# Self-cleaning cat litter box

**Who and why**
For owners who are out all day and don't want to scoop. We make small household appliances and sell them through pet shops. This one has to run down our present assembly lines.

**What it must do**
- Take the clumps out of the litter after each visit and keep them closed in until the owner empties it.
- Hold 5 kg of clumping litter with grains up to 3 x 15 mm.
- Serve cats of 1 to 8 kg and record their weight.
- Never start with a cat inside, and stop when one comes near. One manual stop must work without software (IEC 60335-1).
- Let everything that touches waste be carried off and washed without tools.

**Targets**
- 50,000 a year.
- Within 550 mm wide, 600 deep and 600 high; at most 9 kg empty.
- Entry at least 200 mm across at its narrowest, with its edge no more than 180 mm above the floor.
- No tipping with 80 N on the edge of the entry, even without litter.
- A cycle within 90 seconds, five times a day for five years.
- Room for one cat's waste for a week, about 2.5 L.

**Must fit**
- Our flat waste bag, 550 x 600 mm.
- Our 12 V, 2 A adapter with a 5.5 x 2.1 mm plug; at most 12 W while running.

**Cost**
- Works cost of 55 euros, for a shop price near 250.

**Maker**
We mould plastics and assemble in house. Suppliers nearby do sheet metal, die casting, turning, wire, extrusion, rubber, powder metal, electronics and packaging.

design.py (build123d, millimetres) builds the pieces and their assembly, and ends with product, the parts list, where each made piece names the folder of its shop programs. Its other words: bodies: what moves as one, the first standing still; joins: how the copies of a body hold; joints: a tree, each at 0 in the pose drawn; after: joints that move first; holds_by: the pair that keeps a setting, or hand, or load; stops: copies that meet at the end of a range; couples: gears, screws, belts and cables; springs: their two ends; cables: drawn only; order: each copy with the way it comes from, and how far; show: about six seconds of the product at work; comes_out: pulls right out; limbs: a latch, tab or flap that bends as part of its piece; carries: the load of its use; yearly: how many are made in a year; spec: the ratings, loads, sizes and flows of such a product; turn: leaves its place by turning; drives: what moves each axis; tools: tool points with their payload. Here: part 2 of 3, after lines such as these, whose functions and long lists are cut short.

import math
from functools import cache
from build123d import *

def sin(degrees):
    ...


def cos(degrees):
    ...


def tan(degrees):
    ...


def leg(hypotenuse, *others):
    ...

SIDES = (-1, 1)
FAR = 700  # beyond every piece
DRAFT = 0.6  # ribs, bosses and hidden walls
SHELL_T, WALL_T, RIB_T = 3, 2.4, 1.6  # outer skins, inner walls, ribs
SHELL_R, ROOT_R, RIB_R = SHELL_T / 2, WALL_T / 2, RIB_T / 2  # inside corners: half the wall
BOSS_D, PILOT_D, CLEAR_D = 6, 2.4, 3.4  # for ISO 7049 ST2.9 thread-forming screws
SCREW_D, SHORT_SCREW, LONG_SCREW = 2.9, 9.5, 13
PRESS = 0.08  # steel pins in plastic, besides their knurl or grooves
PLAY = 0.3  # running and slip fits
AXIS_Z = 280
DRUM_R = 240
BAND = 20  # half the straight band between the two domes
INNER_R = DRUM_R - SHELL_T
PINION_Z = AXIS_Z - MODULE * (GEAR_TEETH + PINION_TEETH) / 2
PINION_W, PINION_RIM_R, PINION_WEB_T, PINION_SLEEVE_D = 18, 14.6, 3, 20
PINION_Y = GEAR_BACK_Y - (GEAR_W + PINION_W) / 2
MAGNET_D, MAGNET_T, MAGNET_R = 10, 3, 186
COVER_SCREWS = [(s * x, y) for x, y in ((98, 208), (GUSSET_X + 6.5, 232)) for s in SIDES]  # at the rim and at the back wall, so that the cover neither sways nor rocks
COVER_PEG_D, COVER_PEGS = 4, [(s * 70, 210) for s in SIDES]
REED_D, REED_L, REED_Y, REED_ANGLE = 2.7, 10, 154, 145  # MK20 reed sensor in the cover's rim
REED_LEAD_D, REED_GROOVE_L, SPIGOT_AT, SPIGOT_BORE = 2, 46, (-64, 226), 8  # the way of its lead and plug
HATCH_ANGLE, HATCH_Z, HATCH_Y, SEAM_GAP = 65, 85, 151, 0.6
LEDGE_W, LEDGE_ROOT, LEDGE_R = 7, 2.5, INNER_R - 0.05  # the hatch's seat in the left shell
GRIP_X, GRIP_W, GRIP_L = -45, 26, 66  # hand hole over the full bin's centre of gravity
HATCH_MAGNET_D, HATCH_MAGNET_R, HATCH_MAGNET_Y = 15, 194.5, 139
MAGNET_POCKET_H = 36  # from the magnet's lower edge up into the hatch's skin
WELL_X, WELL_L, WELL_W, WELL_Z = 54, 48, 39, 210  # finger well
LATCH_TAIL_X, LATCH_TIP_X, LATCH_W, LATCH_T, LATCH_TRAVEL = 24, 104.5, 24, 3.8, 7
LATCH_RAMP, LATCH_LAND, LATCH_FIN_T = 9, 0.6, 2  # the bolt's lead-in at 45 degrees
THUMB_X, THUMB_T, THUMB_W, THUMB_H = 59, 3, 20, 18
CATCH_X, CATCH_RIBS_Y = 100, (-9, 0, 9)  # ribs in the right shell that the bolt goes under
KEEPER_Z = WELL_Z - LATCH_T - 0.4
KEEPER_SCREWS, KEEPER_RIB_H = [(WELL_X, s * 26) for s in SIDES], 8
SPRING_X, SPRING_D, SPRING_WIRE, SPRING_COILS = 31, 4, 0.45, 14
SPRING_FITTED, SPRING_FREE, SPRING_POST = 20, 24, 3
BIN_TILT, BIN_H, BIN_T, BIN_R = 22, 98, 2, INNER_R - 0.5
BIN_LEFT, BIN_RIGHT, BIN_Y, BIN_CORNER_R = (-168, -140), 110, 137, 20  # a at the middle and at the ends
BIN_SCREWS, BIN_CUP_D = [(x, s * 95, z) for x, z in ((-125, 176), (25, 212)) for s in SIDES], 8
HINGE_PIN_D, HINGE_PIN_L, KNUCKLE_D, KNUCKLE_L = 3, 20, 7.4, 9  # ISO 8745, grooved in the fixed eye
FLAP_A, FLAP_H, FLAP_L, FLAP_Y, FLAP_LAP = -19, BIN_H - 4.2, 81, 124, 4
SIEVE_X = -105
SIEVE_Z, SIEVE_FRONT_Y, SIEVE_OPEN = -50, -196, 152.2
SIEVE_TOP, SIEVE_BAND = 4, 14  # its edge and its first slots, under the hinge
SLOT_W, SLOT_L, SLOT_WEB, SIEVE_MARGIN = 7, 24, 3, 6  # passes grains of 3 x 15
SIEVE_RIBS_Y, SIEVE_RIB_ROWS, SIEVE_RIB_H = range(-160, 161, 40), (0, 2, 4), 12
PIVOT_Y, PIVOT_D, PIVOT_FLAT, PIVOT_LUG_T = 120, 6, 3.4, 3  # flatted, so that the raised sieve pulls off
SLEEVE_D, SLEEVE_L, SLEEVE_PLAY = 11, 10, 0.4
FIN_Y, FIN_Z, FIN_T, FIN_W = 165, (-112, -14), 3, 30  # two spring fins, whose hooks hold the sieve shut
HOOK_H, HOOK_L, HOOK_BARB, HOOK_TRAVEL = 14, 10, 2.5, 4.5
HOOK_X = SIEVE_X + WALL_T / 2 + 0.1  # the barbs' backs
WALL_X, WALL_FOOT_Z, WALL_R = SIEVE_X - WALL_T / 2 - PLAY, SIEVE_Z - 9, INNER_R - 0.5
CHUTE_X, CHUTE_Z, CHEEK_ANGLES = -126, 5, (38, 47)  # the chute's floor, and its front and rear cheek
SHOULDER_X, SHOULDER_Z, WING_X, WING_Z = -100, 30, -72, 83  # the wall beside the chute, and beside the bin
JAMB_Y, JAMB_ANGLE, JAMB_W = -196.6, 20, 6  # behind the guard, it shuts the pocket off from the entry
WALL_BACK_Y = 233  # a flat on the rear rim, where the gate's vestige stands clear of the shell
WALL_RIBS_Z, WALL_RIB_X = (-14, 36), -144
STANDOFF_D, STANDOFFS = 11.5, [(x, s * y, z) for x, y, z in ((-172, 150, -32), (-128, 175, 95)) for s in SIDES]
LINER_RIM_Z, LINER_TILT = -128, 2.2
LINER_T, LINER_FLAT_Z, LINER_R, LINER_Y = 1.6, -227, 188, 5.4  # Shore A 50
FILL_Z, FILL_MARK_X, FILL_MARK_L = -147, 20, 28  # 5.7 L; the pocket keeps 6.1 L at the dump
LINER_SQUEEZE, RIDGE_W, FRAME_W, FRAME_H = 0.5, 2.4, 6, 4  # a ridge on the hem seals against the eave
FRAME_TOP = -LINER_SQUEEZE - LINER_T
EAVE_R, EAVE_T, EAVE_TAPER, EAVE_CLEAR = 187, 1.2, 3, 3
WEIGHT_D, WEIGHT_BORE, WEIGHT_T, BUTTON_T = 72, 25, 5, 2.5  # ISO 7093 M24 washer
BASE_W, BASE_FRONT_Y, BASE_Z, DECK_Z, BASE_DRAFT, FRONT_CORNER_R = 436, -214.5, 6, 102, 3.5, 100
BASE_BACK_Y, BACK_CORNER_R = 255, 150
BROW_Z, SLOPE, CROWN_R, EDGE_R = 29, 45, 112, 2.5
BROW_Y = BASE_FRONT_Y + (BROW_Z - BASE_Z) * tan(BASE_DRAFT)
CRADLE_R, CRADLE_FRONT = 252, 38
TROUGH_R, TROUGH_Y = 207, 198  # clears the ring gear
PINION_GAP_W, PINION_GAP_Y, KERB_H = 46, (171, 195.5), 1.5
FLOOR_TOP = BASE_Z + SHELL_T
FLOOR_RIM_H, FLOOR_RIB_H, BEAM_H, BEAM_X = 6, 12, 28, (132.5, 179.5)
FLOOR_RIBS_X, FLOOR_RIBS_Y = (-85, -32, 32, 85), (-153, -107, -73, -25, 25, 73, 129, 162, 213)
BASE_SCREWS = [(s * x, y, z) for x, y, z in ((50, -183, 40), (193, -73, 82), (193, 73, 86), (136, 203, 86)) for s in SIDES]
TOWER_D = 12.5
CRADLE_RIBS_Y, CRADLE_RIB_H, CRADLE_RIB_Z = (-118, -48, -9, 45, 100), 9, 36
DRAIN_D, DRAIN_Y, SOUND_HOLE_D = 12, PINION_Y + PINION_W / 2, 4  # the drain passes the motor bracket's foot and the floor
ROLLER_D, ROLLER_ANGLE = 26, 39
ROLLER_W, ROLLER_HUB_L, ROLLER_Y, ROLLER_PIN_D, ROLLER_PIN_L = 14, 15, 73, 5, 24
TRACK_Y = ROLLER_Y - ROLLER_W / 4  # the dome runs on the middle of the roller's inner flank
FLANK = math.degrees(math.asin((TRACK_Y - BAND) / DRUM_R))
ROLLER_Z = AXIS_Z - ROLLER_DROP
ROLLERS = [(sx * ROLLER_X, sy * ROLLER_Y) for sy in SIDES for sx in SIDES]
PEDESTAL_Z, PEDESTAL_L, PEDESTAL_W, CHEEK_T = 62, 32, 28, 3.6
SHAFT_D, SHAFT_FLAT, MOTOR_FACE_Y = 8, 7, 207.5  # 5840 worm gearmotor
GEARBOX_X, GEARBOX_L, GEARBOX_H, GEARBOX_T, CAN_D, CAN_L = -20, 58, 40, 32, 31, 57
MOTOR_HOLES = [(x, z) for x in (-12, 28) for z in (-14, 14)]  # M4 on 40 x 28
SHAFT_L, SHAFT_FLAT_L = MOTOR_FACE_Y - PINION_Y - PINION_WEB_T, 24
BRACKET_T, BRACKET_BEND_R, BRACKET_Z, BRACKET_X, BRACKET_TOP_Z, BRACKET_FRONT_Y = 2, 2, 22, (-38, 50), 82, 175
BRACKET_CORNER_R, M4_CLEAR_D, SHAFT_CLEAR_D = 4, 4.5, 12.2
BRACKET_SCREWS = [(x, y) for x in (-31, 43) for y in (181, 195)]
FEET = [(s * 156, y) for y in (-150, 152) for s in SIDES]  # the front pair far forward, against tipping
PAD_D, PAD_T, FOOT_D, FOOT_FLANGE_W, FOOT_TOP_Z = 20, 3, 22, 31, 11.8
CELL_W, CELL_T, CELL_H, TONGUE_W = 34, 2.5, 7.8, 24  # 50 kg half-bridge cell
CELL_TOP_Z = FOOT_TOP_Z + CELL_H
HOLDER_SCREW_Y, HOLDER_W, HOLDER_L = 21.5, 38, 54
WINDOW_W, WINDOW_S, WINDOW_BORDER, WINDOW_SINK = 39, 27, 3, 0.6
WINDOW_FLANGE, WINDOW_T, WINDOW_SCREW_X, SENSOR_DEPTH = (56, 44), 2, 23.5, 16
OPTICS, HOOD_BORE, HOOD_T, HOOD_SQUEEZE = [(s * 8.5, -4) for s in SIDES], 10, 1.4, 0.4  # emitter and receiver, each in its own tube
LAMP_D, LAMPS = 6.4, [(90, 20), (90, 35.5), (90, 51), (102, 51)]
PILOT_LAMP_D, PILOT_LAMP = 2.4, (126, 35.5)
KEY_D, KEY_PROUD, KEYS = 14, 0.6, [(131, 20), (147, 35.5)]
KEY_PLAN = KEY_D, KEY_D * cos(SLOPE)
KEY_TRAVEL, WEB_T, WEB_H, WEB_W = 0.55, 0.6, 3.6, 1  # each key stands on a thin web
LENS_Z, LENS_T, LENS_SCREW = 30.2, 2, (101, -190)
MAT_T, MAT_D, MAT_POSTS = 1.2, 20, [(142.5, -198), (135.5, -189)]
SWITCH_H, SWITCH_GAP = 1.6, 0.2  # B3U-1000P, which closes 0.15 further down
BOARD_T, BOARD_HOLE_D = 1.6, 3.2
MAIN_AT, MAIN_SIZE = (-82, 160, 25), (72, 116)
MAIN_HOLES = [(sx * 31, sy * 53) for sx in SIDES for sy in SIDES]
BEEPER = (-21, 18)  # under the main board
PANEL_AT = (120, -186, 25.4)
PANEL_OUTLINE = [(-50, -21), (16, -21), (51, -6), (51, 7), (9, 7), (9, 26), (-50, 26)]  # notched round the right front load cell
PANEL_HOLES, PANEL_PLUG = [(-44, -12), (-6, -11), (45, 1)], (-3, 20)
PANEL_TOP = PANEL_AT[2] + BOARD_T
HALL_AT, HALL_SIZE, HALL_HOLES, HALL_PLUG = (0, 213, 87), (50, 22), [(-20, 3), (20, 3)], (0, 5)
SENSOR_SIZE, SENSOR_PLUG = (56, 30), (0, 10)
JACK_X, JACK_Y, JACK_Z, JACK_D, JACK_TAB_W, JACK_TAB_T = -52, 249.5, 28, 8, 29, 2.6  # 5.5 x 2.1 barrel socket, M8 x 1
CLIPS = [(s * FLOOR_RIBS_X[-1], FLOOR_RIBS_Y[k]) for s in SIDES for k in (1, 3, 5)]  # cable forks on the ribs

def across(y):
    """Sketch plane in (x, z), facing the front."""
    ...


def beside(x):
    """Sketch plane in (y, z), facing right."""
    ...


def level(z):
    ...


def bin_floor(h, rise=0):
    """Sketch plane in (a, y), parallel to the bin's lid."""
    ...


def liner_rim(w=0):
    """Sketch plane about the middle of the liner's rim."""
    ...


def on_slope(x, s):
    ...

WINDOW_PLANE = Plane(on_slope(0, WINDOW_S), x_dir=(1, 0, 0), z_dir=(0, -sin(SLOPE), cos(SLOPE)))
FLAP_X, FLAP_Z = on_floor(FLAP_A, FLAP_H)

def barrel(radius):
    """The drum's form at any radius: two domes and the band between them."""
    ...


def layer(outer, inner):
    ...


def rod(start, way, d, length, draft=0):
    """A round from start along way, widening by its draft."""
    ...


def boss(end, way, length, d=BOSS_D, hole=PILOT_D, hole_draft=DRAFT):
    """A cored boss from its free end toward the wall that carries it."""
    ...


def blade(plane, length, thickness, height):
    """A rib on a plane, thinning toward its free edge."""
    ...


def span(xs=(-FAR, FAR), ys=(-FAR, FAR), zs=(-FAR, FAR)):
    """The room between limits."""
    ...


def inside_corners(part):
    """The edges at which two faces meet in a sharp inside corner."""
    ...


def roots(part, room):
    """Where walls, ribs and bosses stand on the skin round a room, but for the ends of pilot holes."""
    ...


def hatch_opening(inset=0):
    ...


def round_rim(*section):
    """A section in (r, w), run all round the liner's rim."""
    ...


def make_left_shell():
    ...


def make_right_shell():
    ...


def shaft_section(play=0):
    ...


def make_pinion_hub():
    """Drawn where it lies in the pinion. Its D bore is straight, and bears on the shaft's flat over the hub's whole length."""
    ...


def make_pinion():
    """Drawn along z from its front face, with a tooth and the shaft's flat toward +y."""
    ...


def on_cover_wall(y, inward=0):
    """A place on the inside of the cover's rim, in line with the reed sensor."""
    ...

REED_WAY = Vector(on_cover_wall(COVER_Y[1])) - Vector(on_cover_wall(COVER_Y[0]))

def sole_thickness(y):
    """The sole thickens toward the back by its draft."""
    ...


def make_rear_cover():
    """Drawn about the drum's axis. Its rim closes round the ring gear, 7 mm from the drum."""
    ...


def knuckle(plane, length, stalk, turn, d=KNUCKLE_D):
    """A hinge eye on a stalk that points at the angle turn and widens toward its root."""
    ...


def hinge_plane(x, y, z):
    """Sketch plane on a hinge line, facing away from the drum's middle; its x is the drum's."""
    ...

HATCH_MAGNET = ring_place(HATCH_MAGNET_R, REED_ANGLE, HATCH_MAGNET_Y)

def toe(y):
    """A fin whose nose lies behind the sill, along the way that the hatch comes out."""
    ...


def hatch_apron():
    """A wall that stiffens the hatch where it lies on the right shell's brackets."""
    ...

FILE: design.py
def make_hatch():
    x, y, z = HATCH_MAGNET
    mouth_z = z - HATCH_MAGNET_D / 2
    magnet_pocket = blade(Plane((x, y + MAGNET_T / 2, mouth_z)), HATCH_MAGNET_D + PLAY + 0.1, MAGNET_T + PLAY + 0.1, MAGNET_POCKET_H)
    with BuildPart() as hatch:
        add(layer(DRUM_R, INNER_R))
        add(hatch_opening(SEAM_GAP), mode=Mode.INTERSECT)
        add(hatch_apron())
        with BuildPart():
            add([toe(s * TRACK_Y) for s in SIDES])
            add([boss(end, (0, 0, 1), 20, hole=PILOT_D + 0.05) for end in BIN_SCREWS])
            # Pocket for the magnet that tells the base that the hatch is on
            add(blade(Plane((x, y + MAGNET_T / 2, mouth_z + MAGNET_POCKET_H + 3), x_dir=(1, 0, 0), z_dir=(0, 0, -1)), HATCH_MAGNET_D + 3.6, MAGNET_T + 3.6, MAGNET_POCKET_H + 3))
            add(magnet_pocket, mode=Mode.SUBTRACT)
            # Finger well, with the latch's guides and the keeper's bosses under it
            with BuildSketch(level(DRUM_R)):
                with Locations((WELL_X, 0)):
                    RectangleRounded(WELL_L + 1, WELL_W + 1, 7)
            extrude(amount=WELL_Z - DRUM_R, taper=1)
            for s in SIDES:
                add(blade(Plane((WELL_X, s * (LATCH_W / 2 + PLAY + 1), WELL_Z), x_dir=(1, 0, 0), z_dir=(0, 0, -1)), WELL_L - 8, 2, WELL_Z - KEEPER_Z))
            for at in KEEPER_SCREWS:
                add(boss((*at, KEEPER_Z), (0, 0, 1), DRUM_R - KEEPER_Z))
            add(barrel(DRUM_R - 1), mode=Mode.INTERSECT)
        with BuildPart(mode=Mode.SUBTRACT) as well:
            with BuildSketch(level(DRUM_R)):
                with Locations((WELL_X, 0)):
                    RectangleRounded(WELL_L + 1 - 2 * WALL_T, WELL_W + 1 - 2 * WALL_T, 7 - WALL_T)
            extrude(amount=WELL_Z + WALL_T - DRUM_R, taper=1)
            fillet(well.edges().group_by(Axis.Z)[0], ROOT_R)
        # The magnet's thin pocket stands close to the shell's ledge, and keeps a square root
        fillet(roots(hatch.part, barrel(INNER_R)).filter_by(lambda e: magnet_pocket.distance_to(e @ 0.5) > WALL_T), ROOT_R)
        add(span((THUMB_X - THUMB_T - LATCH_TRAVEL, THUMB_X), (-THUMB_W / 2 - PLAY, THUMB_W / 2 + PLAY), (WELL_Z, WELL_Z + WALL_T)), mode=Mode.SUBTRACT)
        # Hand hole
        with BuildSketch(level(WELL_Z)):
            with Locations((GRIP_X, 0)):
                RectangleRounded(GRIP_W, GRIP_L, 8)
        extrude(amount=DRUM_R - WELL_Z, taper=1, mode=Mode.SUBTRACT)
    return hatch.part


def make_latch():
    """Drawn with the bolt's underside on z = 0."""
    with BuildPart() as latch:
        with BuildSketch(level(LATCH_T)):
            with Locations((LATCH_TAIL_X, 0)):
                RectangleRounded(LATCH_TIP_X - LATCH_TAIL_X, LATCH_W, 1.5, align=(Align.MIN, Align.CENTER))
        extrude(amount=-LATCH_T, taper=DRAFT)
        # Lead-in under the bolt. Fins carry it on down, so that it meets the shell's edge as the hatch comes in aslant
        land, heel = LATCH_T - LATCH_LAND, LATCH_TIP_X - LATCH_RAMP
        add([blade(Plane((heel + LATCH_RAMP / 2 - 1, y, 0), x_dir=(1, 0, 0), z_dir=(0, 0, -1)), LATCH_RAMP, LATCH_FIN_T, LATCH_RAMP - land) for y in CATCH_RIBS_Y])
        with BuildSketch(across(0)):
            Polygon((heel - 0.5, land - LATCH_RAMP - 0.5), (LATCH_TIP_X + 1, land - LATCH_RAMP - 0.5), (LATCH_TIP_X + 1, land + 1), align=None)
        extrude(amount=LATCH_W, both=True, mode=Mode.SUBTRACT)
        with BuildSketch():
            with Locations((SPRING_X + SPRING_FITTED, 0)):
                Rectangle(SPRING_FITTED + SPRING_POST + 0.5, SPRING_D + 2 * PLAY, align=(Align.MAX, Align.CENTER))
        extrude(amount=LATCH_T, taper=DRAFT, mode=Mode.SUBTRACT)
        add(blade(Plane((THUMB_X - THUMB_T / 2, 0, LATCH_T), x_dir=(0, 1, 0)), THUMB_W, THUMB_T, THUMB_H))
    return latch.part


def make_latch_keeper():
    """Drawn with its top on z = 0, and ribbed both ways: the whole drum may be lifted by the finger well."""
    tail, nose, reach = LATCH_TAIL_X - 2, WELL_X + WELL_L / 2, KEEPER_SCREWS[1][1] + 5
    with BuildPart() as keeper:
        with BuildSketch() as plan:
            corners = [(tail, 14), (WELL_X - 8, reach), (WELL_X + 8, reach), (nose, 14)]
            Polygon(*((x, -y) for x, y in corners), *corners[::-1], align=None)
            fillet(plan.vertices(), 4)
            with Locations(*KEEPER_SCREWS):
                Circle(CLEAR_D / 2, mode=Mode.SUBTRACT)
        extrude(amount=-WALL_T)
        for s in SIDES:
            add(blade(Plane(((tail + nose) / 2, s * 9, -WALL_T), x_dir=(1, 0, 0), z_dir=(0, 0, -1)), nose - tail - 4, RIB_T + 0.3, KEEPER_RIB_H))
            add(blade(Plane((WELL_X + s * 5.2, 0, -WALL_T), x_dir=(0, 1, 0), z_dir=(0, 0, -1)), 2 * reach - 5, RIB_T + 0.3, KEEPER_RIB_H))
        fillet(inside_corners(keeper.part), ROOT_R)
        add(blade(Plane((SPRING_X - SPRING_POST / 2, 0, 0), x_dir=(0, 1, 0)), SPRING_D, SPRING_POST, LATCH_T))
    return keeper.part


def make_latch_spring():
    with BuildPart() as spring:
        with BuildSketch():
            Circle(SPRING_D / 2)
            Circle(SPRING_D / 2 - SPRING_WIRE, mode=Mode.SUBTRACT)
        extrude(amount=SPRING_FITTED)
    return spring.part


@cache
def pocket_room(inset):
    """The room behind the pocket wall's face, or what lies so far behind that face."""
    with BuildPart() as room:
        with BuildSketch(across(0)):
            Polygon((-FAR, -FAR), (SHOULDER_X, -FAR), (SHOULDER_X, SHOULDER_Z), (WING_X, WING_Z), (WING_X, FAR), (-FAR, FAR), align=None)
            if inset:
                offset(amount=-inset, kind=Kind.INTERSECTION)
        extrude(amount=FAR, both=True)
        split(bisect_by=Plane((SHOULDER_X, JAMB_Y, 0), z_dir=(-sin(JAMB_ANGLE), cos(JAMB_ANGLE), 0)).offset(inset), keep=Keep.TOP)
        # The chute, whose cheeks close in to the width of the bin's mouth
        with BuildPart(mode=Mode.SUBTRACT):
            with BuildSketch(across(0)):
                Polygon((WALL_X, -FAR), (0, -FAR), (0, FAR), (CHUTE_X, FAR), (CHUTE_X, CHUTE_Z), (WALL_X, SIEVE_Z), align=None)
                if inset:
                    offset(amount=inset, kind=Kind.INTERSECTION)
            extrude(amount=FAR, both=True)
            lid = bin_floor(BIN_H)
            for s, angle in zip(SIDES, CHEEK_ANGLES):
                cheek = Plane(lid.from_local_coords((0, s * FLAP_Y, 0)), z_dir=lid.y_dir * s * cos(angle) + lid.z_dir * sin(angle))
                split(bisect_by=cheek.offset(inset), keep=Keep.BOTTOM)
    return room.part


def pivot_section(d, flat):
    with BuildSketch() as section:
        Circle(d / 2)
        Rectangle(d, flat, mode=Mode.INTERSECT)
    return section.sketch


def fin(s):
    """A spring behind the sieve. Its hook goes through a window there, and a finger presses it aside."""
    low, high = FIN_Z
    inner = FIN_Y - FIN_T / 2
    with BuildPart() as spring:
        add(blade(Plane((WALL_X, s * FIN_Y, (low + high) / 2), x_dir=(0, 0, 1), z_dir=(-1, 0, 0)), high - low, FIN_T, FIN_W))
        add(pocket_room(WALL_T / 2) + span(zs=(-FAR, SIEVE_Z)), mode=Mode.INTERSECT)
        add(blade(Plane((WALL_X, s * FIN_Y, low + HOOK_H / 2), x_dir=(0, 0, 1), z_dir=(1, 0, 0)), HOOK_H, FIN_T, HOOK_L))
        with BuildSketch(level(low + 1)):
            barb = [(HOOK_X, FIN_Y), (HOOK_X, inner - HOOK_BARB), (HOOK_X + 1, inner - HOOK_BARB + 0.1), (WALL_X + HOOK_L, inner + 0.2), (WALL_X + HOOK_L, FIN_Y)]
            Polygon(*((x, s * y) for x, y in barb[::s]), align=None)
        extrude(amount=HOOK_H - 2)
    return spring.part


def make_pocket_wall():
    gap = SLEEVE_L + 2 * SLEEVE_PLAY
    with BuildPart() as wall:
        add(pocket_room(0))
        add(pocket_room(WALL_T), mode=Mode.SUBTRACT)
        add(span(ys=(SIEVE_FRONT_Y + JAMB_W, FAR), zs=(-FAR, WALL_FOOT_Z)), mode=Mode.SUBTRACT)
        # Ribs, and cups that reach the shell's bosses
        with BuildPart():
            add([blade(Plane((WING_X, 0, z), x_dir=(0, 1, 0), z_dir=(-1, 0, 0)), FAR, WALL_T + 0.5, WING_X - WALL_RIB_X) for z in WALL_RIBS_Z])
            add([rod(end, (1, 0, 0), STANDOFF_D, 70, DRAFT) for end in STANDOFFS])
            add(pocket_room(WALL_T / 2), mode=Mode.INTERSECT)
        for x, y, z in STANDOFFS:
            add(rod((x + WALL_T, y, z), (1, 0, 0), STANDOFF_D - 4, 70, DRAFT), mode=Mode.SUBTRACT)
            add(rod((x, y, z), (1, 0, 0), CLEAR_D, WALL_T), mode=Mode.SUBTRACT)
        add(barrel(WALL_R), mode=Mode.INTERSECT)
        split(bisect_by=across(WALL_BACK_Y), keep=Keep.TOP)
        # Clear of the bin and of the hatch's ledge
        add(bin_floor(BIN_H - 0.5) * span(ys=(-BIN_Y - PLAY, BIN_Y + PLAY), zs=(0, FAR)), mode=Mode.SUBTRACT)
        add(hatch_opening(-LEDGE_ROOT - 1) - barrel(WALL_R - WALL_T), mode=Mode.SUBTRACT)
        for s in SIDES:
            add(fin(s))
            # Pivot between two lugs, across a window for the sieve's sleeve
            y = s * PIVOT_Y
            add(knuckle(hinge_plane(SIEVE_X, y - s * (gap / 2 + PIVOT_LUG_T), SIEVE_Z), gap + 2 * PIVOT_LUG_T, SIEVE_X - WALL_X + WALL_T, 180))
            add(span(ys=(y - gap / 2, y + gap / 2), zs=[SIEVE_Z + k * (SLEEVE_D / 2 + SLEEVE_PLAY) for k in SIDES]), mode=Mode.SUBTRACT)
            with BuildSketch(hinge_plane(SIEVE_X, y, SIEVE_Z)):
                add(pivot_section(PIVOT_D, PIVOT_FLAT))
            extrude(amount=gap / 2, both=True)
    return wall.part


def liner_body(inset):
    """The liner's bowl, or what lies so far inside it."""
    with BuildPart() as body:
        with BuildSketch(liner_rim(EAVE_CLEAR)):
            SlotCenterToCenter(2 * BAND, 2 * (LINER_R - inset + (EAVE_CLEAR - FRAME_TOP) * tan(1)), rotation=90)
        extrude(amount=-DRUM_R / 2, taper=1)
        add(barrel(INNER_R - inset), mode=Mode.INTERSECT)
        split(bisect_by=level(LINER_FLAT_Z + inset), keep=Keep.TOP)
    return body.part


def sieve_slots():
    """The (y, z) of the slots by their length. They run the way that the clumps slide and end a margin short of the rim."""
    back = WALL_T / 2 - SIEVE_X
    slots = {}
    for y in ((k + 0.5) * (SLOT_W + SLOT_WEB) for k in range(-19, 22)):
        foot = -leg(leg(INNER_R - LINER_T, back) - SIEVE_MARGIN, max(abs(y) - BAND, 0)) + SLOT_W / 4
        if abs(y) + SLOT_W / 2 > BAND + leg(EAVE_R, back) - SIEVE_MARGIN:
            foot = max(foot, LINER_RIM_Z + y * tan(LINER_TILT) + EAVE_CLEAR + SIEVE_MARGIN)
        for row in range(6):
            top = SIEVE_Z - SIEVE_BAND - row * (SLOT_L + SLOT_WEB)
            length = min(SLOT_L, (top - foot) // 4 * 4)
            beside_hook = 0 <= abs(y) - FIN_Y < 2 * SLOT_W and top - length < FIN_Z[0] + HOOK_H < top
            if length > SLOT_W + 1 and not beside_hook:
                slots.setdefault(length, []).append((y, top - length / 2))
    return slots


def sleeve_bore(s, length):
    """From a sleeve's inner end outward: its bore, and the throat that passes the pivot's flats."""
    with BuildPart() as bore:
        with BuildSketch(across(s * (PIVOT_Y - SLEEVE_L / 2))):
            with Locations((SIEVE_X, SIEVE_Z)):
                Circle(PIVOT_D / 2 + SLEEVE_PLAY / 2)
                Rectangle(PIVOT_FLAT + SLEEVE_PLAY, SLEEVE_D / 2 + 1, align=(Align.CENTER, Align.MIN))
        extrude(amount=length, dir=(0, s, 0))
    return bore.part


def make_sieve():
    """Its rim lies on shell and liner all round. Unhooked and raised level, it pulls off its pivots."""
    back = SIEVE_X - WALL_T / 2
    rows = [SIEVE_Z - SIEVE_BAND + SLOT_WEB / 2 - k * (SLOT_L + SLOT_WEB) for k in SIEVE_RIB_ROWS]
    with BuildPart() as sieve:
        add(span((back, back + WALL_T), (SIEVE_FRONT_Y, DRUM_R + BAND), (-DRUM_R, SIEVE_Z - SIEVE_TOP)))
        # Ribs on the pocket's side
        add([blade(Plane((back, y, rows[0] - DRUM_R / 2), x_dir=(0, 0, 1), z_dir=(-1, 0, 0)), DRUM_R, RIB_T + 0.1, SIEVE_RIB_H) for y in SIEVE_RIBS_Y])
        add([blade(Plane((back, 0, z), x_dir=(0, 1, 0), z_dir=(-1, 0, 0)), SIEVE_RIBS_Y[-1] - SIEVE_RIBS_Y[0], RIB_T + 0.1, SIEVE_RIB_H) for z in rows])
        add(barrel(INNER_R - PLAY), mode=Mode.INTERSECT)
        add(liner_rim(EAVE_CLEAR) * span(zs=(-FAR, 0)) - liner_body(LINER_T), mode=Mode.SUBTRACT)
        with BuildSketch(beside(back)):
            for length, places in sieve_slots().items():
                with Locations(*places):
                    SlotOverall(length, SLOT_W, rotation=90)
            # Windows for the hooks
            for s in SIDES:
                with Locations((s * (FIN_Y + HOOK_TRAVEL / 2), FIN_Z[0] + HOOK_H / 2)):
                    RectangleRounded(FIN_T + HOOK_TRAVEL + 2 * PLAY, HOOK_H + 6, 1)
        extrude(amount=WALL_T, mode=Mode.SUBTRACT)
        # Sleeves, open upward
        for s in SIDES:
            add(rod((SIEVE_X, s * PIVOT_Y - SLEEVE_L / 2, SIEVE_Z), (0, 1, 0), SLEEVE_D, SLEEVE_L))
            add(sleeve_bore(s, SLEEVE_L), mode=Mode.SUBTRACT)
    return sieve.part


def make_liner():
    """Thin and soft: upside down, its weight pulls the bowl inside out and peels the clumps off."""
    outer, middle, foot = LINER_R + FRAME_W, LINER_R + FRAME_W / 2, FRAME_TOP - FRAME_H + 0.5
    with BuildPart() as liner:
        add(liner_body(0))
        split(bisect_by=liner_rim(-LINER_SQUEEZE), keep=Keep.BOTTOM)
        # Hem, with the sealing ridge on top and the bead that hooks behind the frame
        with BuildPart():
            ridge = [(middle + RIDGE_W / 2, -LINER_SQUEEZE), (middle + RIDGE_W / 6, LINER_SQUEEZE), (middle - RIDGE_W / 6, LINER_SQUEEZE), (middle - RIDGE_W / 2, -LINER_SQUEEZE)]
            add(round_rim((LINER_R - 1, -LINER_SQUEEZE), (LINER_R - 1, FRAME_TOP), (outer, FRAME_TOP), (outer + 0.1, foot), (outer + 8, foot), (outer + 8, -LINER_SQUEEZE), *ridge))
            add(barrel(INNER_R), mode=Mode.INTERSECT)
        add(liner_body(LINER_T), mode=Mode.SUBTRACT)
        # Fill marks
        with BuildPart():
            with Locations(*((s * FILL_MARK_X, DRUM_R / 2, FILL_Z) for s in SIDES)):
                Box(FILL_MARK_L, DRUM_R, 1.5)
            add(layer(INNER_R - 1, INNER_R - LINER_T - 0.4), mode=Mode.INTERSECT)
        # Button for the weight
        with BuildSketch(Plane.XZ):
            r, neck = WEIGHT_BORE / 2, LINER_FLAT_Z - WEIGHT_T
            Polygon((r - BUTTON_T, LINER_FLAT_Z), (r - BUTTON_T, neck - 2.6), (r - 0.6, neck - 2.6), (r + 0.7, neck - 0.5), (r + 0.7, neck), (r, neck), (r, LINER_FLAT_Z), align=None)
        revolve(axis=Axis.Z)
        add(rod((0, 0, neck - 2.6), (0, 0, 1), 4, WEIGHT_T + 2.6))
    return liner.part


def make_liner_frame():
    """Drawn with its top on z = 0: a flat hoop, stiff against a pull toward the middle."""
    with BuildPart() as frame:
        with BuildSketch():
            SlotCenterToCenter(2 * BAND, 2 * (LINER_R + FRAME_W), rotation=90)
            SlotCenterToCenter(2 * BAND, 2 * LINER_R, rotation=90, mode=Mode.SUBTRACT)
        extrude(amount=-FRAME_H, taper=1)
    return frame.part


def base_plan(inset):
    with BuildSketch() as plan:
        with Locations((0, (BASE_FRONT_Y + BASE_BACK_Y) / 2)):
            Rectangle(BASE_W - 2 * inset, BASE_BACK_Y - BASE_FRONT_Y - 2 * inset)
        fillet(plan.vertices().group_by(Axis.Y)[0], FRONT_CORNER_R - inset)
        fillet(plan.vertices().group_by(Axis.Y)[-1], BACK_CORNER_R - inset)
    return plan.sketch


@cache
def cradle(inset):
    """The hollow for the drum, with the trough for its gear."""
    with BuildPart() as hollow:
        with BuildSketch(Plane.YZ) as section:
            with Locations(((BAND - CRADLE_FRONT) / 2, AXIS_Z)):
                SlotCenterToCenter(BAND + CRADLE_FRONT, 2 * (CRADLE_R + inset))
            Polygon((0, AXIS_Z), (0, AXIS_Z - TROUGH_R - inset), (TROUGH_Y + inset, AXIS_Z - TROUGH_R - inset), (TROUGH_Y + inset + TROUGH_R * tan(2), AXIS_Z), align=None)
            fillet(section.vertices().sort_by_distance((TROUGH_Y, AXIS_Z - TROUGH_R))[0], SHELL_R + inset)
            with Locations((0, AXIS_Z)):
                Rectangle(FAR, FAR, align=(Align.CENTER, Align.MIN), mode=Mode.SUBTRACT)
        revolve(axis=Axis((0, 0, AXIS_Z), (0, 1, 0)))
    return hollow.part.rotate(Axis((0, 0, AXIS_Z), (0, 1, 0)), 180)


@cache
def base_body(inset):
    """The base's form, or what lies so far under its skin."""
    with BuildPart() as body:
        with BuildSketch(level(BASE_Z)):
            add(base_plan(inset))
        extrude(amount=DECK_Z, taper=BASE_DRAFT)
        with BuildSketch(Plane.YZ) as side:
            brow, deck = BROW_Z - inset / cos(SLOPE), DECK_Z - inset
            Polygon((BROW_Y - brow / tan(SLOPE), 0), (FAR, 0), (FAR, deck), (BROW_Y + (deck - brow) / tan(SLOPE), deck), align=None)
            fillet(side.vertices().group_by(Axis.Y)[-1].sort_by(Axis.X)[0], CROWN_R - inset)
        extrude(amount=BASE_W, both=True, mode=Mode.INTERSECT)
        walls = body.faces().filter_by(lambda f: abs(f.normal_at().Z - sin(BASE_DRAFT)) < 0.01)
        tops = body.faces().filter_by(lambda f: f.normal_at().Z > 0.5)
        fillet([e for e in tops.edges() if e in walls.edges()], SHELL_R if inset else EDGE_R)
        add(cradle(inset), mode=Mode.SUBTRACT)
        if inset == SHELL_T:
            fillet(body.edges(Select.NEW), SHELL_R)
    return body.part


def lamp_stem(x, s, d, low, high, draft=0):
    """An upright that looks round where the slope cuts it."""
    _, y, z = on_slope(x, s)
    with BuildPart() as stem:
        for height in (low, high):
            grow = (z - height) * tan(draft)
            with BuildSketch(level(height)):
                with Locations((x, y)):
                    Ellipse(d / 2 + grow, d / 2 * cos(SLOPE) + grow)
        loft(ruled=True)
    return stem.part


def make_base_top():
    with BuildPart() as top:
        add(base_body(0))
        add(base_body(SHELL_T), mode=Mode.SUBTRACT)
        # Bosses for the floor, the boards and the lens, and posts on the keypad
        with BuildPart():
            ends = [*BASE_SCREWS, (*LENS_SCREW, LENS_Z + LENS_T)]
            ends += [(PANEL_AT[0] + x, PANEL_AT[1] + y, PANEL_TOP) for x, y in PANEL_HOLES]
            ends += [(HALL_AT[0] + x, HALL_AT[1] + y, HALL_AT[2] + BOARD_T) for x, y in HALL_HOLES]
            for end in ends:
                add(boss(end, (0, 0, 1), 35))
            for x, y in MAT_POSTS:
                add(rod((x, y, PANEL_TOP + MAT_T - 0.15), (0, 0, 1), 2.4, 35, DRAFT))
            # Ribs under the cradle's flanks
            with BuildPart():
                with BuildSketch(level(AXIS_Z)):
                    for y in CRADLE_RIBS_Y:
                        r = leg(CRADLE_R + SHELL_T, max(y - BAND, -y - CRADLE_FRONT, 0))
                        Polygon((r - 2, y - 1), (r + CRADLE_RIB_H, y - 0.7), (r + CRADLE_RIB_H, y + 0.7), (r - 2, y + 1), align=None)
                revolve(axis=Axis((0, 0, AXIS_Z), (0, 1, 0)), revolution_arc=180)
                split(bisect_by=level(CRADLE_RIB_Z), keep=Keep.TOP)
            add(base_body(SHELL_T / 2), mode=Mode.INTERSECT)
        fillet(roots(top.part, base_body(SHELL_T)), RIB_R)
        # Blind bosses and pegs for the rear cover
        for x, y in COVER_SCREWS:
            add(rod((x, y, DECK_Z - LONG_SCREW), (0, 0, 1), BOSS_D, LONG_SCREW - 1, DRAFT))
            add(rod((x, y, DECK_Z), (0, 0, -1), PILOT_D, LONG_SCREW - 2, -DRAFT), mode=Mode.SUBTRACT)
        add([rod((x, y, DECK_Z + SHELL_T), (0, 0, -1), COVER_PEG_D - 0.3, SHELL_T, 3) for x, y in COVER_PEGS])
        # Spigot for the reed sensor's lead
        add(rod((*SPIGOT_AT, DECK_Z - 1), (0, 0, 1), SPIGOT_BORE + 2 * RIB_T, 2 * SHELL_T + 1, -1))
        add(rod((*SPIGOT_AT, DECK_Z - SHELL_T), (0, 0, 1), SPIGOT_BORE, 3 * SHELL_T, -DRAFT), mode=Mode.SUBTRACT)
        # Opening for the pinion, with a kerb that keeps liquid out
        with BuildPart():
            add(span((-PINION_GAP_W / 2 - RIB_T, PINION_GAP_W / 2 + RIB_T), (PINION_GAP_Y[0] - RIB_T, TROUGH_Y + 1.5), (AXIS_Z - TROUGH_R - 1, DECK_Z)))
            add(rod((0, 0, AXIS_Z), (0, 1, 0), 2 * (TROUGH_R - KERB_H), FAR), mode=Mode.SUBTRACT)
        add(span((-PINION_GAP_W / 2, PINION_GAP_W / 2), PINION_GAP_Y), mode=Mode.SUBTRACT)
        with BuildSketch():
            with Locations(*((x - math.copysign(0.5, x), y) for x, y in ROLLERS)):
                RectangleRounded(ROLLER_D + 2, ROLLER_PIN_L + 2, 3)
        extrude(amount=DECK_Z, mode=Mode.SUBTRACT)
        # Window, lamps, keys and the notch for the supply plug
        with BuildSketch(WINDOW_PLANE):
            RectangleRounded(WINDOW_W + PLAY, WINDOW_W + PLAY, 2)
        extrude(amount=-SHELL_T, mode=Mode.SUBTRACT)
        for (x, s), d in [*((lamp, LAMP_D) for lamp in LAMPS), (PILOT_LAMP, PILOT_LAMP_D), *((key, KEY_D + PLAY) for key in KEYS)]:
            z = on_slope(x, s)[2]
            add(lamp_stem(x, s, d + 1.5 * PLAY, z - d / 2 - 5, z + d / 2), mode=Mode.SUBTRACT)
        with BuildSketch(across(BASE_BACK_Y)):
            with Locations((JACK_X, JACK_Z)):
                Circle(JACK_D)
            Polygon((JACK_X - JACK_D, JACK_Z), (JACK_X - JACK_D - 1, 0), (JACK_X + JACK_D + 1, 0), (JACK_X + JACK_D, JACK_Z), align=None)
        extrude(amount=8, mode=Mode.SUBTRACT)
    return top.part


def pedestal(x, y, inset):
    with BuildPart() as block:
        grow = 2 * (PEDESTAL_Z - BASE_Z) * tan(1) - 2 * inset
        with BuildSketch(level(BASE_Z)):
            with Locations((x, y)):
                RectangleRounded(PEDESTAL_L + grow, PEDESTAL_W + grow, 5 - inset)
        extrude(amount=PEDESTAL_Z - BASE_Z - inset, taper=1)
        if inset:
            fillet(block.edges().group_by(Axis.Z)[-1], ROOT_R)
    return block.part


def screw_tower(x, y, z, inset):
    """Hollow from below, so that a short screw reaches the top's boss."""
    with BuildPart() as tower:
        add(rod((x, y, z - inset), (0, 0, -1), TOWER_D - 2 * inset, z - inset - BASE_Z, 1))
        if inset:
            fillet(tower.faces().sort_by(Axis.Z)[-1].edges(), RIB_R)
    return tower.part

def floor_ribs():
    front, back = FEET[0][1] - CELL_W / 2 - 2, FEET[-1][1] + CELL_W / 2 + 2
    with BuildPart() as ribs:
        add([blade(Plane((x, (FLOOR_RIBS_Y[0] + FLOOR_RIBS_Y[-1]) / 2, FLOOR_TOP), x_dir=(0, 1, 0)), FLOOR_RIBS_Y[-1] - FLOOR_RIBS_Y[0], RIB_T + 0.2, FLOOR_RIB_H) for x in FLOOR_RIBS_X])
        add([blade(Plane((0, y, FLOOR_TOP)), BASE_W if abs(y) < ROLLER_Y + 1 else 2 * BEAM_X[0] - (38 if y > back else 0), RIB_T + 0.2, FLOOR_RIB_H) for y in FLOOR_RIBS_Y])
        # Two beams each side carry the pedestals out to the load cells, and webs tie them to the screw towers
        add([blade(Plane((s * x, (front + back) / 2, FLOOR_TOP), x_dir=(0, 1, 0)), back - front, WALL_T, BEAM_H) for x in BEAM_X for s in SIDES])
        add([blade(Plane((math.copysign(BEAM_X[1] + 2, x), y, FLOOR_TOP)), 24, WALL_T + 0.2, PEDESTAL_Z - FLOOR_TOP - 2) for x, y in ROLLERS])
        add([blade(Plane((x + s * 8, y, FLOOR_TOP + FLOOR_RIB_H)), 3, RIB_T - 0.1, 9) for x, y in CLIPS for s in SIDES])
        with BuildSketch(level(BASE_Z)):
            add(base_plan(SHELL_T + 2 * PLAY + 1))
        extrude(amount=DECK_Z, taper=BASE_DRAFT, mode=Mode.INTERSECT)
    return ribs.part


def roller_fork(x, y):
    """A pedestal with two cheeks for the roller's pin."""
    eye = ROLLER_PIN_D + 0.5
    with BuildPart() as fork:
        with BuildSketch(across(y)):
            with Locations((x, ROLLER_Z)):
                Circle(eye)
            Polygon((x - 12, PEDESTAL_Z), (x + 12, PEDESTAL_Z), (x + eye, ROLLER_Z), (x - eye, ROLLER_Z), align=None)
        extrude(amount=PEDESTAL_W, both=True)
        root = CHEEK_T + 2 * (ROLLER_Z - PEDESTAL_Z) * tan(DRAFT)
        add(rod((x, y - PEDESTAL_W, ROLLER_Z), (0, 1, 0), ROLLER_PIN_D - PRESS, 2 * PEDESTAL_W), mode=Mode.SUBTRACT)
        add(Compound([blade(Plane((x, y + s * ((ROLLER_HUB_L + CHEEK_T) / 2 + PLAY), PEDESTAL_Z)), PEDESTAL_L, root, 40) for s in SIDES]), mode=Mode.INTERSECT)
        add(pedestal(x, y, 0))
        fillet(inside_corners(fork.part), ROOT_R)
    return fork.part


def cell_pocket(x, y):
    """Walls round a load cell, with a ledge under its front and back."""
    with BuildPart() as pocket:
        with BuildSketch(level(FLOOR_TOP)):
            with Locations((x, y)):
                RectangleRounded(CELL_W + 4.4, CELL_W + 4.4, 4)
        extrude(amount=CELL_TOP_Z - FLOOR_TOP, taper=DRAFT)
        for depth, width in ((CELL_T + 0.2, CELL_W + 2 * PLAY), (CELL_TOP_Z - FLOOR_TOP, CELL_W - 2)):
            with BuildSketch(level(CELL_TOP_Z)):
                with Locations((x, y)):
                    RectangleRounded(CELL_W + 2 * PLAY, width, 2)
            extrude(amount=-depth, taper=DRAFT, mode=Mode.SUBTRACT)
    return pocket.part


def make_base_floor():
    posts = [(x, y + s * HOLDER_SCREW_Y, CELL_TOP_Z) for x, y in FEET for s in SIDES]
    posts += [(x, y, BRACKET_Z) for x, y in BRACKET_SCREWS] + [(MAIN_AT[0] + x, MAIN_AT[1] + y, MAIN_AT[2]) for x, y in MAIN_HOLES]
    with BuildPart() as floor:
        # Plate with an upstanding rim inside the top's wall
        with BuildSketch(level(BASE_Z)):
            add(base_plan(SHELL_T + PLAY))
        extrude(amount=SHELL_T + FLOOR_RIM_H, taper=BASE_DRAFT)
        with BuildSketch(level(FLOOR_TOP + FLOOR_RIM_H)):
            add(base_plan(SHELL_T + PLAY + WALL_T))
        extrude(amount=-FLOOR_RIM_H, taper=1, mode=Mode.SUBTRACT)
        add([roller_fork(x, y) for x, y in ROLLERS] + [screw_tower(*at, 0) for at in BASE_SCREWS] + [cell_pocket(x, y) for x, y in FEET])
        add([rod((x, y, z), (0, 0, -1), BOSS_D + 1, z - FLOOR_TOP, DRAFT) for x, y, z in posts])
        # Tab for the supply socket, between two buttresses
        add(blade(Plane((JACK_X, JACK_Y - JACK_TAB_T / 2, FLOOR_TOP)), JACK_TAB_W, JACK_TAB_T + 2 * (JACK_Z - FLOOR_TOP) * tan(DRAFT), JACK_Z + 10 - FLOOR_TOP))
        add([blade(Plane((JACK_X + s * (JACK_TAB_W / 2 - 3), JACK_Y - JACK_TAB_T - 3, FLOOR_TOP), x_dir=(0, 1, 0)), 8, RIB_T + 0.3, JACK_Z + 4 - FLOOR_TOP) for s in SIDES])
        add(floor_ribs())
        # Rim, ribs, beams, towers and posts all stand on rounded roots
        fillet(floor.faces().filter_by(Plane.XY).filter_by_position(Axis.Z, FLOOR_TOP - 0.1, FLOOR_TOP + 0.1).edges(), ROOT_R)
        # Cores from below, screw holes, holes for the feet and the socket, and a drain under the pinion
        cores = [pedestal(x, y, WALL_T) for x, y in ROLLERS] + [screw_tower(*at, WALL_T) for at in BASE_SCREWS]
        holes = [rod(at, (0, 0, -1), CLEAR_D, WALL_T) for at in BASE_SCREWS] + [rod((x, y, z), (0, 0, -1), PILOT_D, z - FLOOR_TOP, -DRAFT) for x, y, z in posts]
        holes += [rod((x, y, BASE_Z), (0, 0, 1), FOOT_D + 2 * PLAY, SHELL_T) for x, y in FEET]
        holes += [rod((JACK_X, JACK_Y + 1, JACK_Z), (0, -1, 0), JACK_D + PLAY, 6), rod((0, DRAIN_Y, BASE_Z), (0, 0, 1), DRAIN_D, SHELL_T)]
        add(cores + holes, mode=Mode.SUBTRACT)
        with BuildSketch(level(BASE_Z)):
            with Locations((MAIN_AT[0] + BEEPER[0], MAIN_AT[1] + BEEPER[1])):
                Circle(SOUND_HOLE_D / 2)
                with PolarLocations(SOUND_HOLE_D + WALL_T, 6):
                    Circle(SOUND_HOLE_D / 2)
        extrude(amount=SHELL_T, mode=Mode.SUBTRACT)
    return floor.part


def make_roller():
    """Two flanks, alike so that it fits either way round, on a cored rim and a hub."""
    r, bore = ROLLER_D / 2, (ROLLER_PIN_D + PLAY - 0.05) / 2
    edge, hub = r - ROLLER_W / 2 * tan(FLANK), bore + WALL_T - 0.4
    with BuildPart() as roller:
        with BuildSketch(Plane.XZ):
            half = [(r - 0.1, 0.1 / tan(FLANK)), (edge, ROLLER_W / 2), (edge - RIB_T, ROLLER_W / 2), (edge - RIB_T - 0.2, WALL_T / 2), (hub + 0.2, WALL_T / 2), (hub, ROLLER_HUB_L / 2), (bore, ROLLER_HUB_L / 2)]
            Polygon(*half, *((x, -z) for x, z in half[::-1]), align=None)
        revolve(axis=Axis.Z)
    return roller.part


def make_motor_bracket():
    face = MOTOR_FACE_Y
    with BuildPart() as bracket:
        with BuildSketch(beside(BRACKET_X[0])) as section:
            Polygon((BRACKET_FRONT_Y, BRACKET_Z), (face, BRACKET_Z), (face, BRACKET_TOP_Z), (face - BRACKET_T, BRACKET_TOP_Z), (face - BRACKET_T, BRACKET_Z + BRACKET_T), (BRACKET_FRONT_Y, BRACKET_Z + BRACKET_T), align=None)
            fillet(section.vertices().sort_by_distance((face, BRACKET_Z))[1], BRACKET_BEND_R)
            fillet(section.vertices().sort_by_distance((face, BRACKET_Z))[0], BRACKET_BEND_R + BRACKET_T)
        extrude(amount=BRACKET_X[1] - BRACKET_X[0])
        fillet(bracket.edges().filter_by(Axis.Y).group_by(Axis.Z)[-1] + bracket.edges().filter_by(Axis.Z).group_by(Axis.Y)[0], BRACKET_CORNER_R)
        with BuildSketch(across(face)):
            with Locations((0, PINION_Z)):
                Circle(SHAFT_CLEAR_D / 2)
                with Locations(*MOTOR_HOLES):
                    Circle(M4_CLEAR_D / 2)
        extrude(amount=BRACKET_T, mode=Mode.SUBTRACT)
        with BuildSketch(level(BRACKET_Z)):
            with Locations(*BRACKET_SCREWS):
                Circle(CLEAR_D / 2)
            with Locations((0, DRAIN_Y)):
                Circle(DRAIN_D / 2)
        extrude(amount=BRACKET_T, mode=Mode.SUBTRACT)
    return bracket.part


def make_gearmotor():
    """Case and motor, drawn about the output shaft on the mounting face."""
    with BuildPart() as unit:
        with BuildSketch(across(0)):
            with Locations((GEARBOX_X + GEARBOX_L / 2, 0)):
                RectangleRounded(GEARBOX_L, GEARBOX_H, 4)
        extrude(amount=-GEARBOX_T)
        add(rod((0, 0, 0), (0, -1, 0), SHAFT_CLEAR_D - 0.2, BRACKET_T))
        can = (GEARBOX_X + GEARBOX_L, GEARBOX_T / 2, -4)
        add(rod(can, (1, 0, 0), CAN_D, CAN_L))
        add(rod(can, (1, 0, 0), 10, CAN_L + 3))
        with Locations(*((can[0] + CAN_L + 2, can[1], can[2] + s * 11) for s in SIDES)):
            Box(4, 2.8, 0.5)
        add(rod((0, -BRACKET_T, 0), (0, 1, 0), SHAFT_D + 0.05, GEARBOX_T - 2), mode=Mode.SUBTRACT)
        for x, z in MOTOR_HOLES:
            add(rod((x, 0, z), (0, 1, 0), 4, 9), mode=Mode.SUBTRACT)
    return unit.part


def make_gearmotor_shaft():
    """Drawn along z from its free end."""
    with BuildPart() as shaft:
        with BuildSketch():
            add(shaft_section())
        extrude(amount=SHAFT_FLAT_L)
        add(rod((0, 0, SHAFT_FLAT_L), (0, 0, 1), SHAFT_D, SHAFT_L - SHAFT_FLAT_L + GEARBOX_T - 4.1))
        add(rod((0, 0, 0), (0, 0, 1), 3, 9), mode=Mode.SUBTRACT)
    return shaft.part


def make_foot():
    """Drawn from its sole. Its post bears on the load cell's bridge, and its square flange keeps it in the pocket."""
    height = FOOT_TOP_Z - PAD_T
    with BuildPart() as foot:
        add(rod((0, 0, 0), (0, 0, 1), FOOT_D - PLAY, height - 2, 1))
        with BuildSketch(level(height - 2)):
            RectangleRounded(FOOT_FLANGE_W, FOOT_FLANGE_W, 2)
        extrude(amount=RIB_T)
        add(rod((0, 0, WALL_T), (0, 0, 1), FOOT_D - 4.2, height, 1), mode=Mode.SUBTRACT)
        add(rod((0, 0, height), (0, 0, -1), 3.6, height - 1, 1))
        add([blade(level(1).rotated((0, 0, angle)), FOOT_D - 2, RIB_T, height - 2.5) for angle in (0, 90)])
        fillet(inside_corners(foot.part), RIB_R)
    return foot.part


def make_load_cell():
    """Drawn with its top on z = 0: a frame, a gauged tongue, and the bridge under it."""
    with BuildPart() as cell:
        with BuildSketch():
            RectangleRounded(CELL_W, CELL_W, 4)
            RectangleRounded(TONGUE_W + 2, TONGUE_W + 2, 2, mode=Mode.SUBTRACT)
            with Locations((0, 2)):
                Rectangle(8, TONGUE_W + 2)
            with Locations((0, -TONGUE_W / 2 + 2.5)):
                Rectangle(TONGUE_W, 5)
            with Locations(*((s * (TONGUE_W / 2 - 3), -2) for s in SIDES)):
                Rectangle(6, TONGUE_W - 4)
        extrude(amount=-CELL_T)
        with BuildSketch(across(0)):
            Polygon((-12, -CELL_T), (-12, -4.5), (-8, -4.5), (-5, -6.5), (5, -6.5), (8, -4.5), (12, -4.5), (12, -CELL_T), (7, -CELL_T), (4, -4.5), (-4, -4.5), (-7, -CELL_T), align=None)
        extrude(amount=5, both=True)
        add(rod((0, 0, -CELL_H), (0, 0, 1), 3, 1.4, 45))
        with Locations((0, 5, 0)):
            Box(6, 10, 1.2, align=(Align.CENTER, Align.CENTER, Align.MIN))
    return cell.part


def make_cell_holder():
    with BuildPart() as holder:
        with BuildSketch():
            RectangleRounded(HOLDER_W, HOLDER_L, 5)
        extrude(amount=SHELL_T + 4, taper=1)
        with BuildSketch(level(SHELL_T + 4)):
            RectangleRounded(HOLDER_W - 4, HOLDER_L - 4, 3)
        extrude(amount=-4, taper=1, mode=Mode.SUBTRACT)
        with BuildSketch():
            RectangleRounded(TONGUE_W + 2, TONGUE_W + 2, 2)
            with Locations(*((0, s * HOLDER_SCREW_Y) for s in SIDES)):
                Circle(CLEAR_D / 2)
        extrude(amount=SHELL_T, mode=Mode.SUBTRACT)
    return holder.part


PANE_Z, WINDOW_INSIDE = -WINDOW_SINK - WINDOW_T, WINDOW_W - 2 * WINDOW_T


def make_window():
    """Drawn with its border on z = 0; the flange is bonded under the slope."""
    with BuildPart() as window:
        with BuildSketch():
            RectangleRounded(WINDOW_W, WINDOW_W, 2)
        extrude(amount=-SHELL_T)
        with BuildSketch():
            RectangleRounded(WINDOW_W - 2 * WINDOW_BORDER, WINDOW_W - 2 * WINDOW_BORDER, 1.5)
        extrude(amount=-WINDOW_SINK, taper=30, mode=Mode.SUBTRACT)
        with BuildSketch(level(-SHELL_T)):
            RectangleRounded(*WINDOW_FLANGE, 3)
        extrude(amount=-WINDOW_T)
        with BuildSketch(level(-SHELL_T - WINDOW_T)):
            RectangleRounded(WINDOW_INSIDE, WINDOW_INSIDE, 1)
        extrude(amount=SHELL_T - WINDOW_SINK, taper=1, mode=Mode.SUBTRACT)
        reach = SENSOR_DEPTH - SHELL_T - WINDOW_T
        for s in SIDES:
            add(boss((s * WINDOW_SCREW_X, 0, -SENSOR_DEPTH), (0, 0, 1), reach, hole=PILOT_D + 0.1))
    return window.part


def make_sensor_hood():
    """Carbon-black silicone, drawn in the window. Squeezed between pane and board, it lets no light across."""
    height = SENSOR_DEPTH + PANE_Z + HOOD_SQUEEZE
    with BuildPart() as hood:
        with BuildSketch(level(PANE_Z)):
            RectangleRounded(WINDOW_INSIDE - PLAY, WINDOW_INSIDE - PLAY, 1.5)
        extrude(amount=-HOOD_T)
        for x, y in OPTICS:
            add(rod((x, y, PANE_Z - height), (0, 0, 1), HOOD_BORE + 2 * HOOD_T - 1, height, 1))
            add(rod((x, y, PANE_Z - height), (0, 0, 1), HOOD_BORE, height, -1), mode=Mode.SUBTRACT)
    return hood.part


def make_lamp_lens():
    spots = [on_slope(*lamp)[:2] for lamp in LAMPS]
    with BuildPart() as lens:
        with BuildSketch(level(LENS_Z)):
            with Locations((spots[0][0] - 4.5, spots[0][1] - 3.5)):
                RectangleRounded(spots[3][0] - spots[0][0] + 9, spots[3][1] - spots[0][1] + 7, 2, align=Align.MIN)
            x, y, _ = on_slope(*PILOT_LAMP)
            with Locations(((x + LENS_SCREW[0]) / 2, y)):
                SlotCenterToCenter(x - LENS_SCREW[0], 4.4)
            with Locations(LENS_SCREW):
                Circle(CLEAR_D / 2, mode=Mode.SUBTRACT)
        extrude(amount=LENS_T)
        for (x, s), d in [*((lamp, LAMP_D) for lamp in LAMPS), (PILOT_LAMP, PILOT_LAMP_D)]:
            add(lamp_stem(x, s, d, LENS_Z + LENS_T, on_slope(x, s)[2] + d / 2, DRAFT))
        split(bisect_by=WINDOW_PLANE, keep=Keep.BOTTOM)
    return lens.part


def make_keypad():
    spots = (x0, y0), (x1, y1) = [on_slope(*key)[:2] for key in KEYS]
    with BuildPart() as keypad:
        with BuildSketch(level(PANEL_TOP)):
            with Locations(((x0 + x1) / 2, (y0 + y1) / 2)):
                Circle(MAT_D / 2)
        extrude(amount=MAT_T)
        # A housing over each switch, roofed by the web that carries key and plunger
        for wall, height, mode in ((MAT_T, WEB_H, Mode.ADD), (0, WEB_H - WEB_T, Mode.SUBTRACT)):
            for spot in spots:
                with BuildSketch(level(PANEL_TOP)):
                    with Locations(spot):
                        RectangleRounded(*(v + 2 * (WEB_W + wall) for v in KEY_PLAN), 1.5 + wall)
                extrude(amount=height, taper=1, mode=mode)
        for x, s in KEYS:
            _, y, z = on_slope(x, s)
            add(lamp_stem(x, s, KEY_D, PANEL_TOP + WEB_H, z + KEY_D / 2))
            add(rod((x, y, PANEL_TOP + SWITCH_H + SWITCH_GAP), (0, 0, 1), 3, WEB_H - SWITCH_H))
        split(bisect_by=WINDOW_PLANE.offset(KEY_PROUD), keep=Keep.BOTTOM)
    return keypad.part


def corners(size):
    return [(sx * size[0] / 2, sy * size[1] / 2) for sx, sy in ((-1, -1), (1, -1), (1, 1), (-1, 1))]


SENSOR_HOLES = [(s * WINDOW_SCREW_X, 0) for s in SIDES]


def board(outline, holes):
    with BuildPart() as bare:
        with BuildSketch():
            Polygon(*outline, align=None)
            with Locations(*holes):
                Circle(BOARD_HOLE_D / 2, mode=Mode.SUBTRACT)
        extrude(amount=BOARD_T)
    return bare.part


def make_main_board():
    return board(corners(MAIN_SIZE), MAIN_HOLES)


def make_panel_board():
    return board(PANEL_OUTLINE, PANEL_HOLES)


def make_hall_board():
    return board(corners(HALL_SIZE), HALL_HOLES)


def make_infrared_board():
    return board(corners(SENSOR_SIZE), SENSOR_HOLES)


def pan_screw(d, length, head_d, head_h, tip_d, tip_l):
    with BuildPart() as screw:
        with BuildSketch(Plane.XZ):
            Polygon((0, -length), (tip_d / 2, -length), (d / 2, tip_l - length), (d / 2, 0), (head_d / 2, 0), (head_d / 2, 0.55 * head_h), (0.31 * head_d, head_h), (0, head_h), align=None)
        revolve(axis=Axis.Z)
        with BuildSketch(level(head_h)):
            Rectangle(d, d / 4.5)
            Rectangle(d / 4.5, d)
        extrude(amount=-head_h / 2, mode=Mode.SUBTRACT)
    return screw.part


def make_tapping_screw(length):
    return pan_screw(SCREW_D, length, 5.5, 2.4, 0.6, 2.3)


def make_motor_screw():
    return pan_screw(4, 8, 8, 3.1, 3.1, 0.5)


def make_pinion_screw():
    return pan_screw(3, 8, 5.6, 2.4, 2.3, 0.4)


def make_round(d, length, edge):
    """Pins and magnets, standing on z = 0."""
    with BuildPart() as piece:
        Cylinder(d / 2, length, align=(Align.CENTER, Align.CENTER, Align.MIN))
        chamfer(piece.edges().filter_by(GeomType.CIRCLE), edge)
    return piece.part


def make_liner_weight():
    with BuildPart() as washer:
        with BuildSketch():
            Circle(WEIGHT_D / 2)
            Circle(WEIGHT_BORE / 2, mode=Mode.SUBTRACT)
        extrude(amount=WEIGHT_T)
    return washer.part


def make_reed_sensor():
    return make_round(REED_D, REED_L, 0.3)


def make_foot_pad():
    with BuildPart() as pad:
        Cone(PAD_D / 2 - 1.6, PAD_D / 2, PAD_T, align=(Align.CENTER, Align.CENTER, Align.MAX))
    return pad.part


def make_supply_socket():
    with BuildPart() as socket:
        with BuildSketch(Plane.XZ):
            Polygon((0, -13), (3.25, -13), (3.25, -8), (JACK_D / 2, -8), (JACK_D / 2, 0), (5, 0), (5, 2), (2.85, 2), (2.85, -7.5), (1, -7.5), (1, 1), (0, 1), align=None)
        revolve(axis=Axis.Z)
    return socket.part


def make_socket_nut():
    with BuildPart() as nut:
        with BuildSketch():
            RegularPolygon(6.5, 6, major_radius=False)
            Circle(JACK_D / 2, mode=Mode.SUBTRACT)
        extrude(amount=4)
    return nut.part


def toward(point, way):
    """Puts a piece's z along way: a screw's head, or a pin's length."""
    return Plane(point, z_dir=way).location


UP, DOWN, FRONT, BACK, LEFT, RIGHT = (0, 0, 1), (0, 0, -1), (0, -1, 0), (0, 1, 0), (-1, 0, 0), (1, 0, 0)
DRUM = Location((0, 0, AXIS_Z))
FLAP = DRUM * Plane((FLAP_X, 0, FLAP_Z), x_dir=bin_floor(0).x_dir, z_dir=bin_floor(0).z_dir).location
PINION = Plane((0, PINION_Y, PINION_Z), x_dir=LEFT, z_dir=BACK).location
WINDOW = WINDOW_PLANE.location
SPRING_Z = (KEEPER_Z + WELL_Z) / 2
REED = DRUM * toward(on_cover_wall(REED_Y, 0.1), REED_WAY)

if __name__ == "__main__":
    short_screw, screw, motor_screw = make_tapping_screw(SHORT_SCREW), make_tapping_screw(LONG_SCREW), make_motor_screw()
    roller, roller_pin, hinge_pin = make_roller(), make_round(ROLLER_PIN_D, ROLLER_PIN_L, 0.5), make_round(HINGE_PIN_D, HINGE_PIN_L, 0.3)
    foot, pad, cell, holder, magnet = make_foot(), make_foot_pad(), make_load_cell(), make_cell_holder(), make_round(MAGNET_D, MAGNET_T, 0.15)
    assembly = Compound(children=[
        Location() * make_base_floor(),  # Base floor-1
        Location() * make_base_top(),  # Base top-1
        *[Location((x, y, PAD_T)) * foot for x, y in FEET],  # Foot
        *[Location((x, y, PAD_T)) * pad for x, y in FEET],  # Foot pad
        *[Location((x, y, CELL_TOP_Z)) * cell for x, y in FEET],  # Load cell
        *[Location((x, y, CELL_TOP_Z)) * holder for x, y in FEET],  # Cell holder
        *[Location((x, y + s * HOLDER_SCREW_Y, CELL_TOP_Z + SHELL_T)) * screw for x, y in FEET for s in SIDES],  # Holder screw
        *[toward((x, y, ROLLER_Z), BACK) * roller for x, y in ROLLERS],  # Roller
        *[toward((x, y - ROLLER_PIN_L / 2, ROLLER_Z), BACK) * roller_pin for x, y in ROLLERS],  # Roller pin
        Location() * make_motor_bracket(),  # Motor bracket-1
        *[Location((x, y, BRACKET_Z + BRACKET_T)) * screw for x, y in BRACKET_SCREWS],  # Bracket screw
        Location((0, MOTOR_FACE_Y, PINION_Z)) * make_gearmotor(),  # Gearmotor-1
        PINION * Location((0, 0, PINION_WEB_T)) * make_gearmotor_shaft(),  # Gearmotor shaft-1
        *[toward((x, MOTOR_FACE_Y - BRACKET_T, PINION_Z + z), FRONT) * motor_screw for x, z in MOTOR_HOLES],  # Motor screw
        PINION * make_pinion(),  # Pinion-1
        PINION * make_pinion_hub(),  # Pinion hub-1
        toward((0, PINION_Y, PINION_Z), FRONT) * make_pinion_screw(),  # Pinion screw-1
        Location(MAIN_AT) * make_main_board(),  # Main board-1
        *[Location(MAIN_AT) * Location((x, y, BOARD_T)) * short_screw for x, y in MAIN_HOLES],  # Board screw
        Location(PANEL_AT) * make_panel_board(),  # Panel board-1
        *[Location(PANEL_AT) * toward((x, y, 0), DOWN) * short_screw for x, y in PANEL_HOLES],  # Board screw
        Location(HALL_AT) * make_hall_board(),  # Hall board-1
        *[Location(HALL_AT) * toward((x, y, 0), DOWN) * short_screw for x, y in HALL_HOLES],  # Board screw
        WINDOW * make_window(),  # Window-1
        WINDOW * make_sensor_hood(),  # Sensor hood-1
        WINDOW * Location((0, 0, -SENSOR_DEPTH - BOARD_T)) * make_infrared_board(),  # Infrared board-1
        *[WINDOW * toward((x, y, -SENSOR_DEPTH - BOARD_T), DOWN) * short_screw for x, y in SENSOR_HOLES],  # Board screw
        Location() * make_lamp_lens(),  # Lamp lens-1
        toward((*LENS_SCREW, LENS_Z), DOWN) * screw,  # Lens screw-1
        Location() * make_keypad(),  # Keypad-1
        toward((JACK_X, JACK_Y, JACK_Z), BACK) * make_supply_socket(),  # Supply socket-1
        toward((JACK_X, JACK_Y - JACK_TAB_T - 0.03, JACK_Z), FRONT) * make_socket_nut(),  # Socket nut-1
        *[toward((x, y, z - WALL_T), DOWN) * screw for x, y, z in BASE_SCREWS],  # Base screw
        DRUM * make_rear_cover(),  # Rear cover-1
        *[Location((x, y, DECK_Z + sole_thickness(y))) * screw for x, y in COVER_SCREWS],  # Cover screw
        REED * make_reed_sensor(),  # Reed sensor-1
        DRUM * make_left_shell(),  # Left shell-1
        DRUM * make_right_shell(),  # Right shell-1
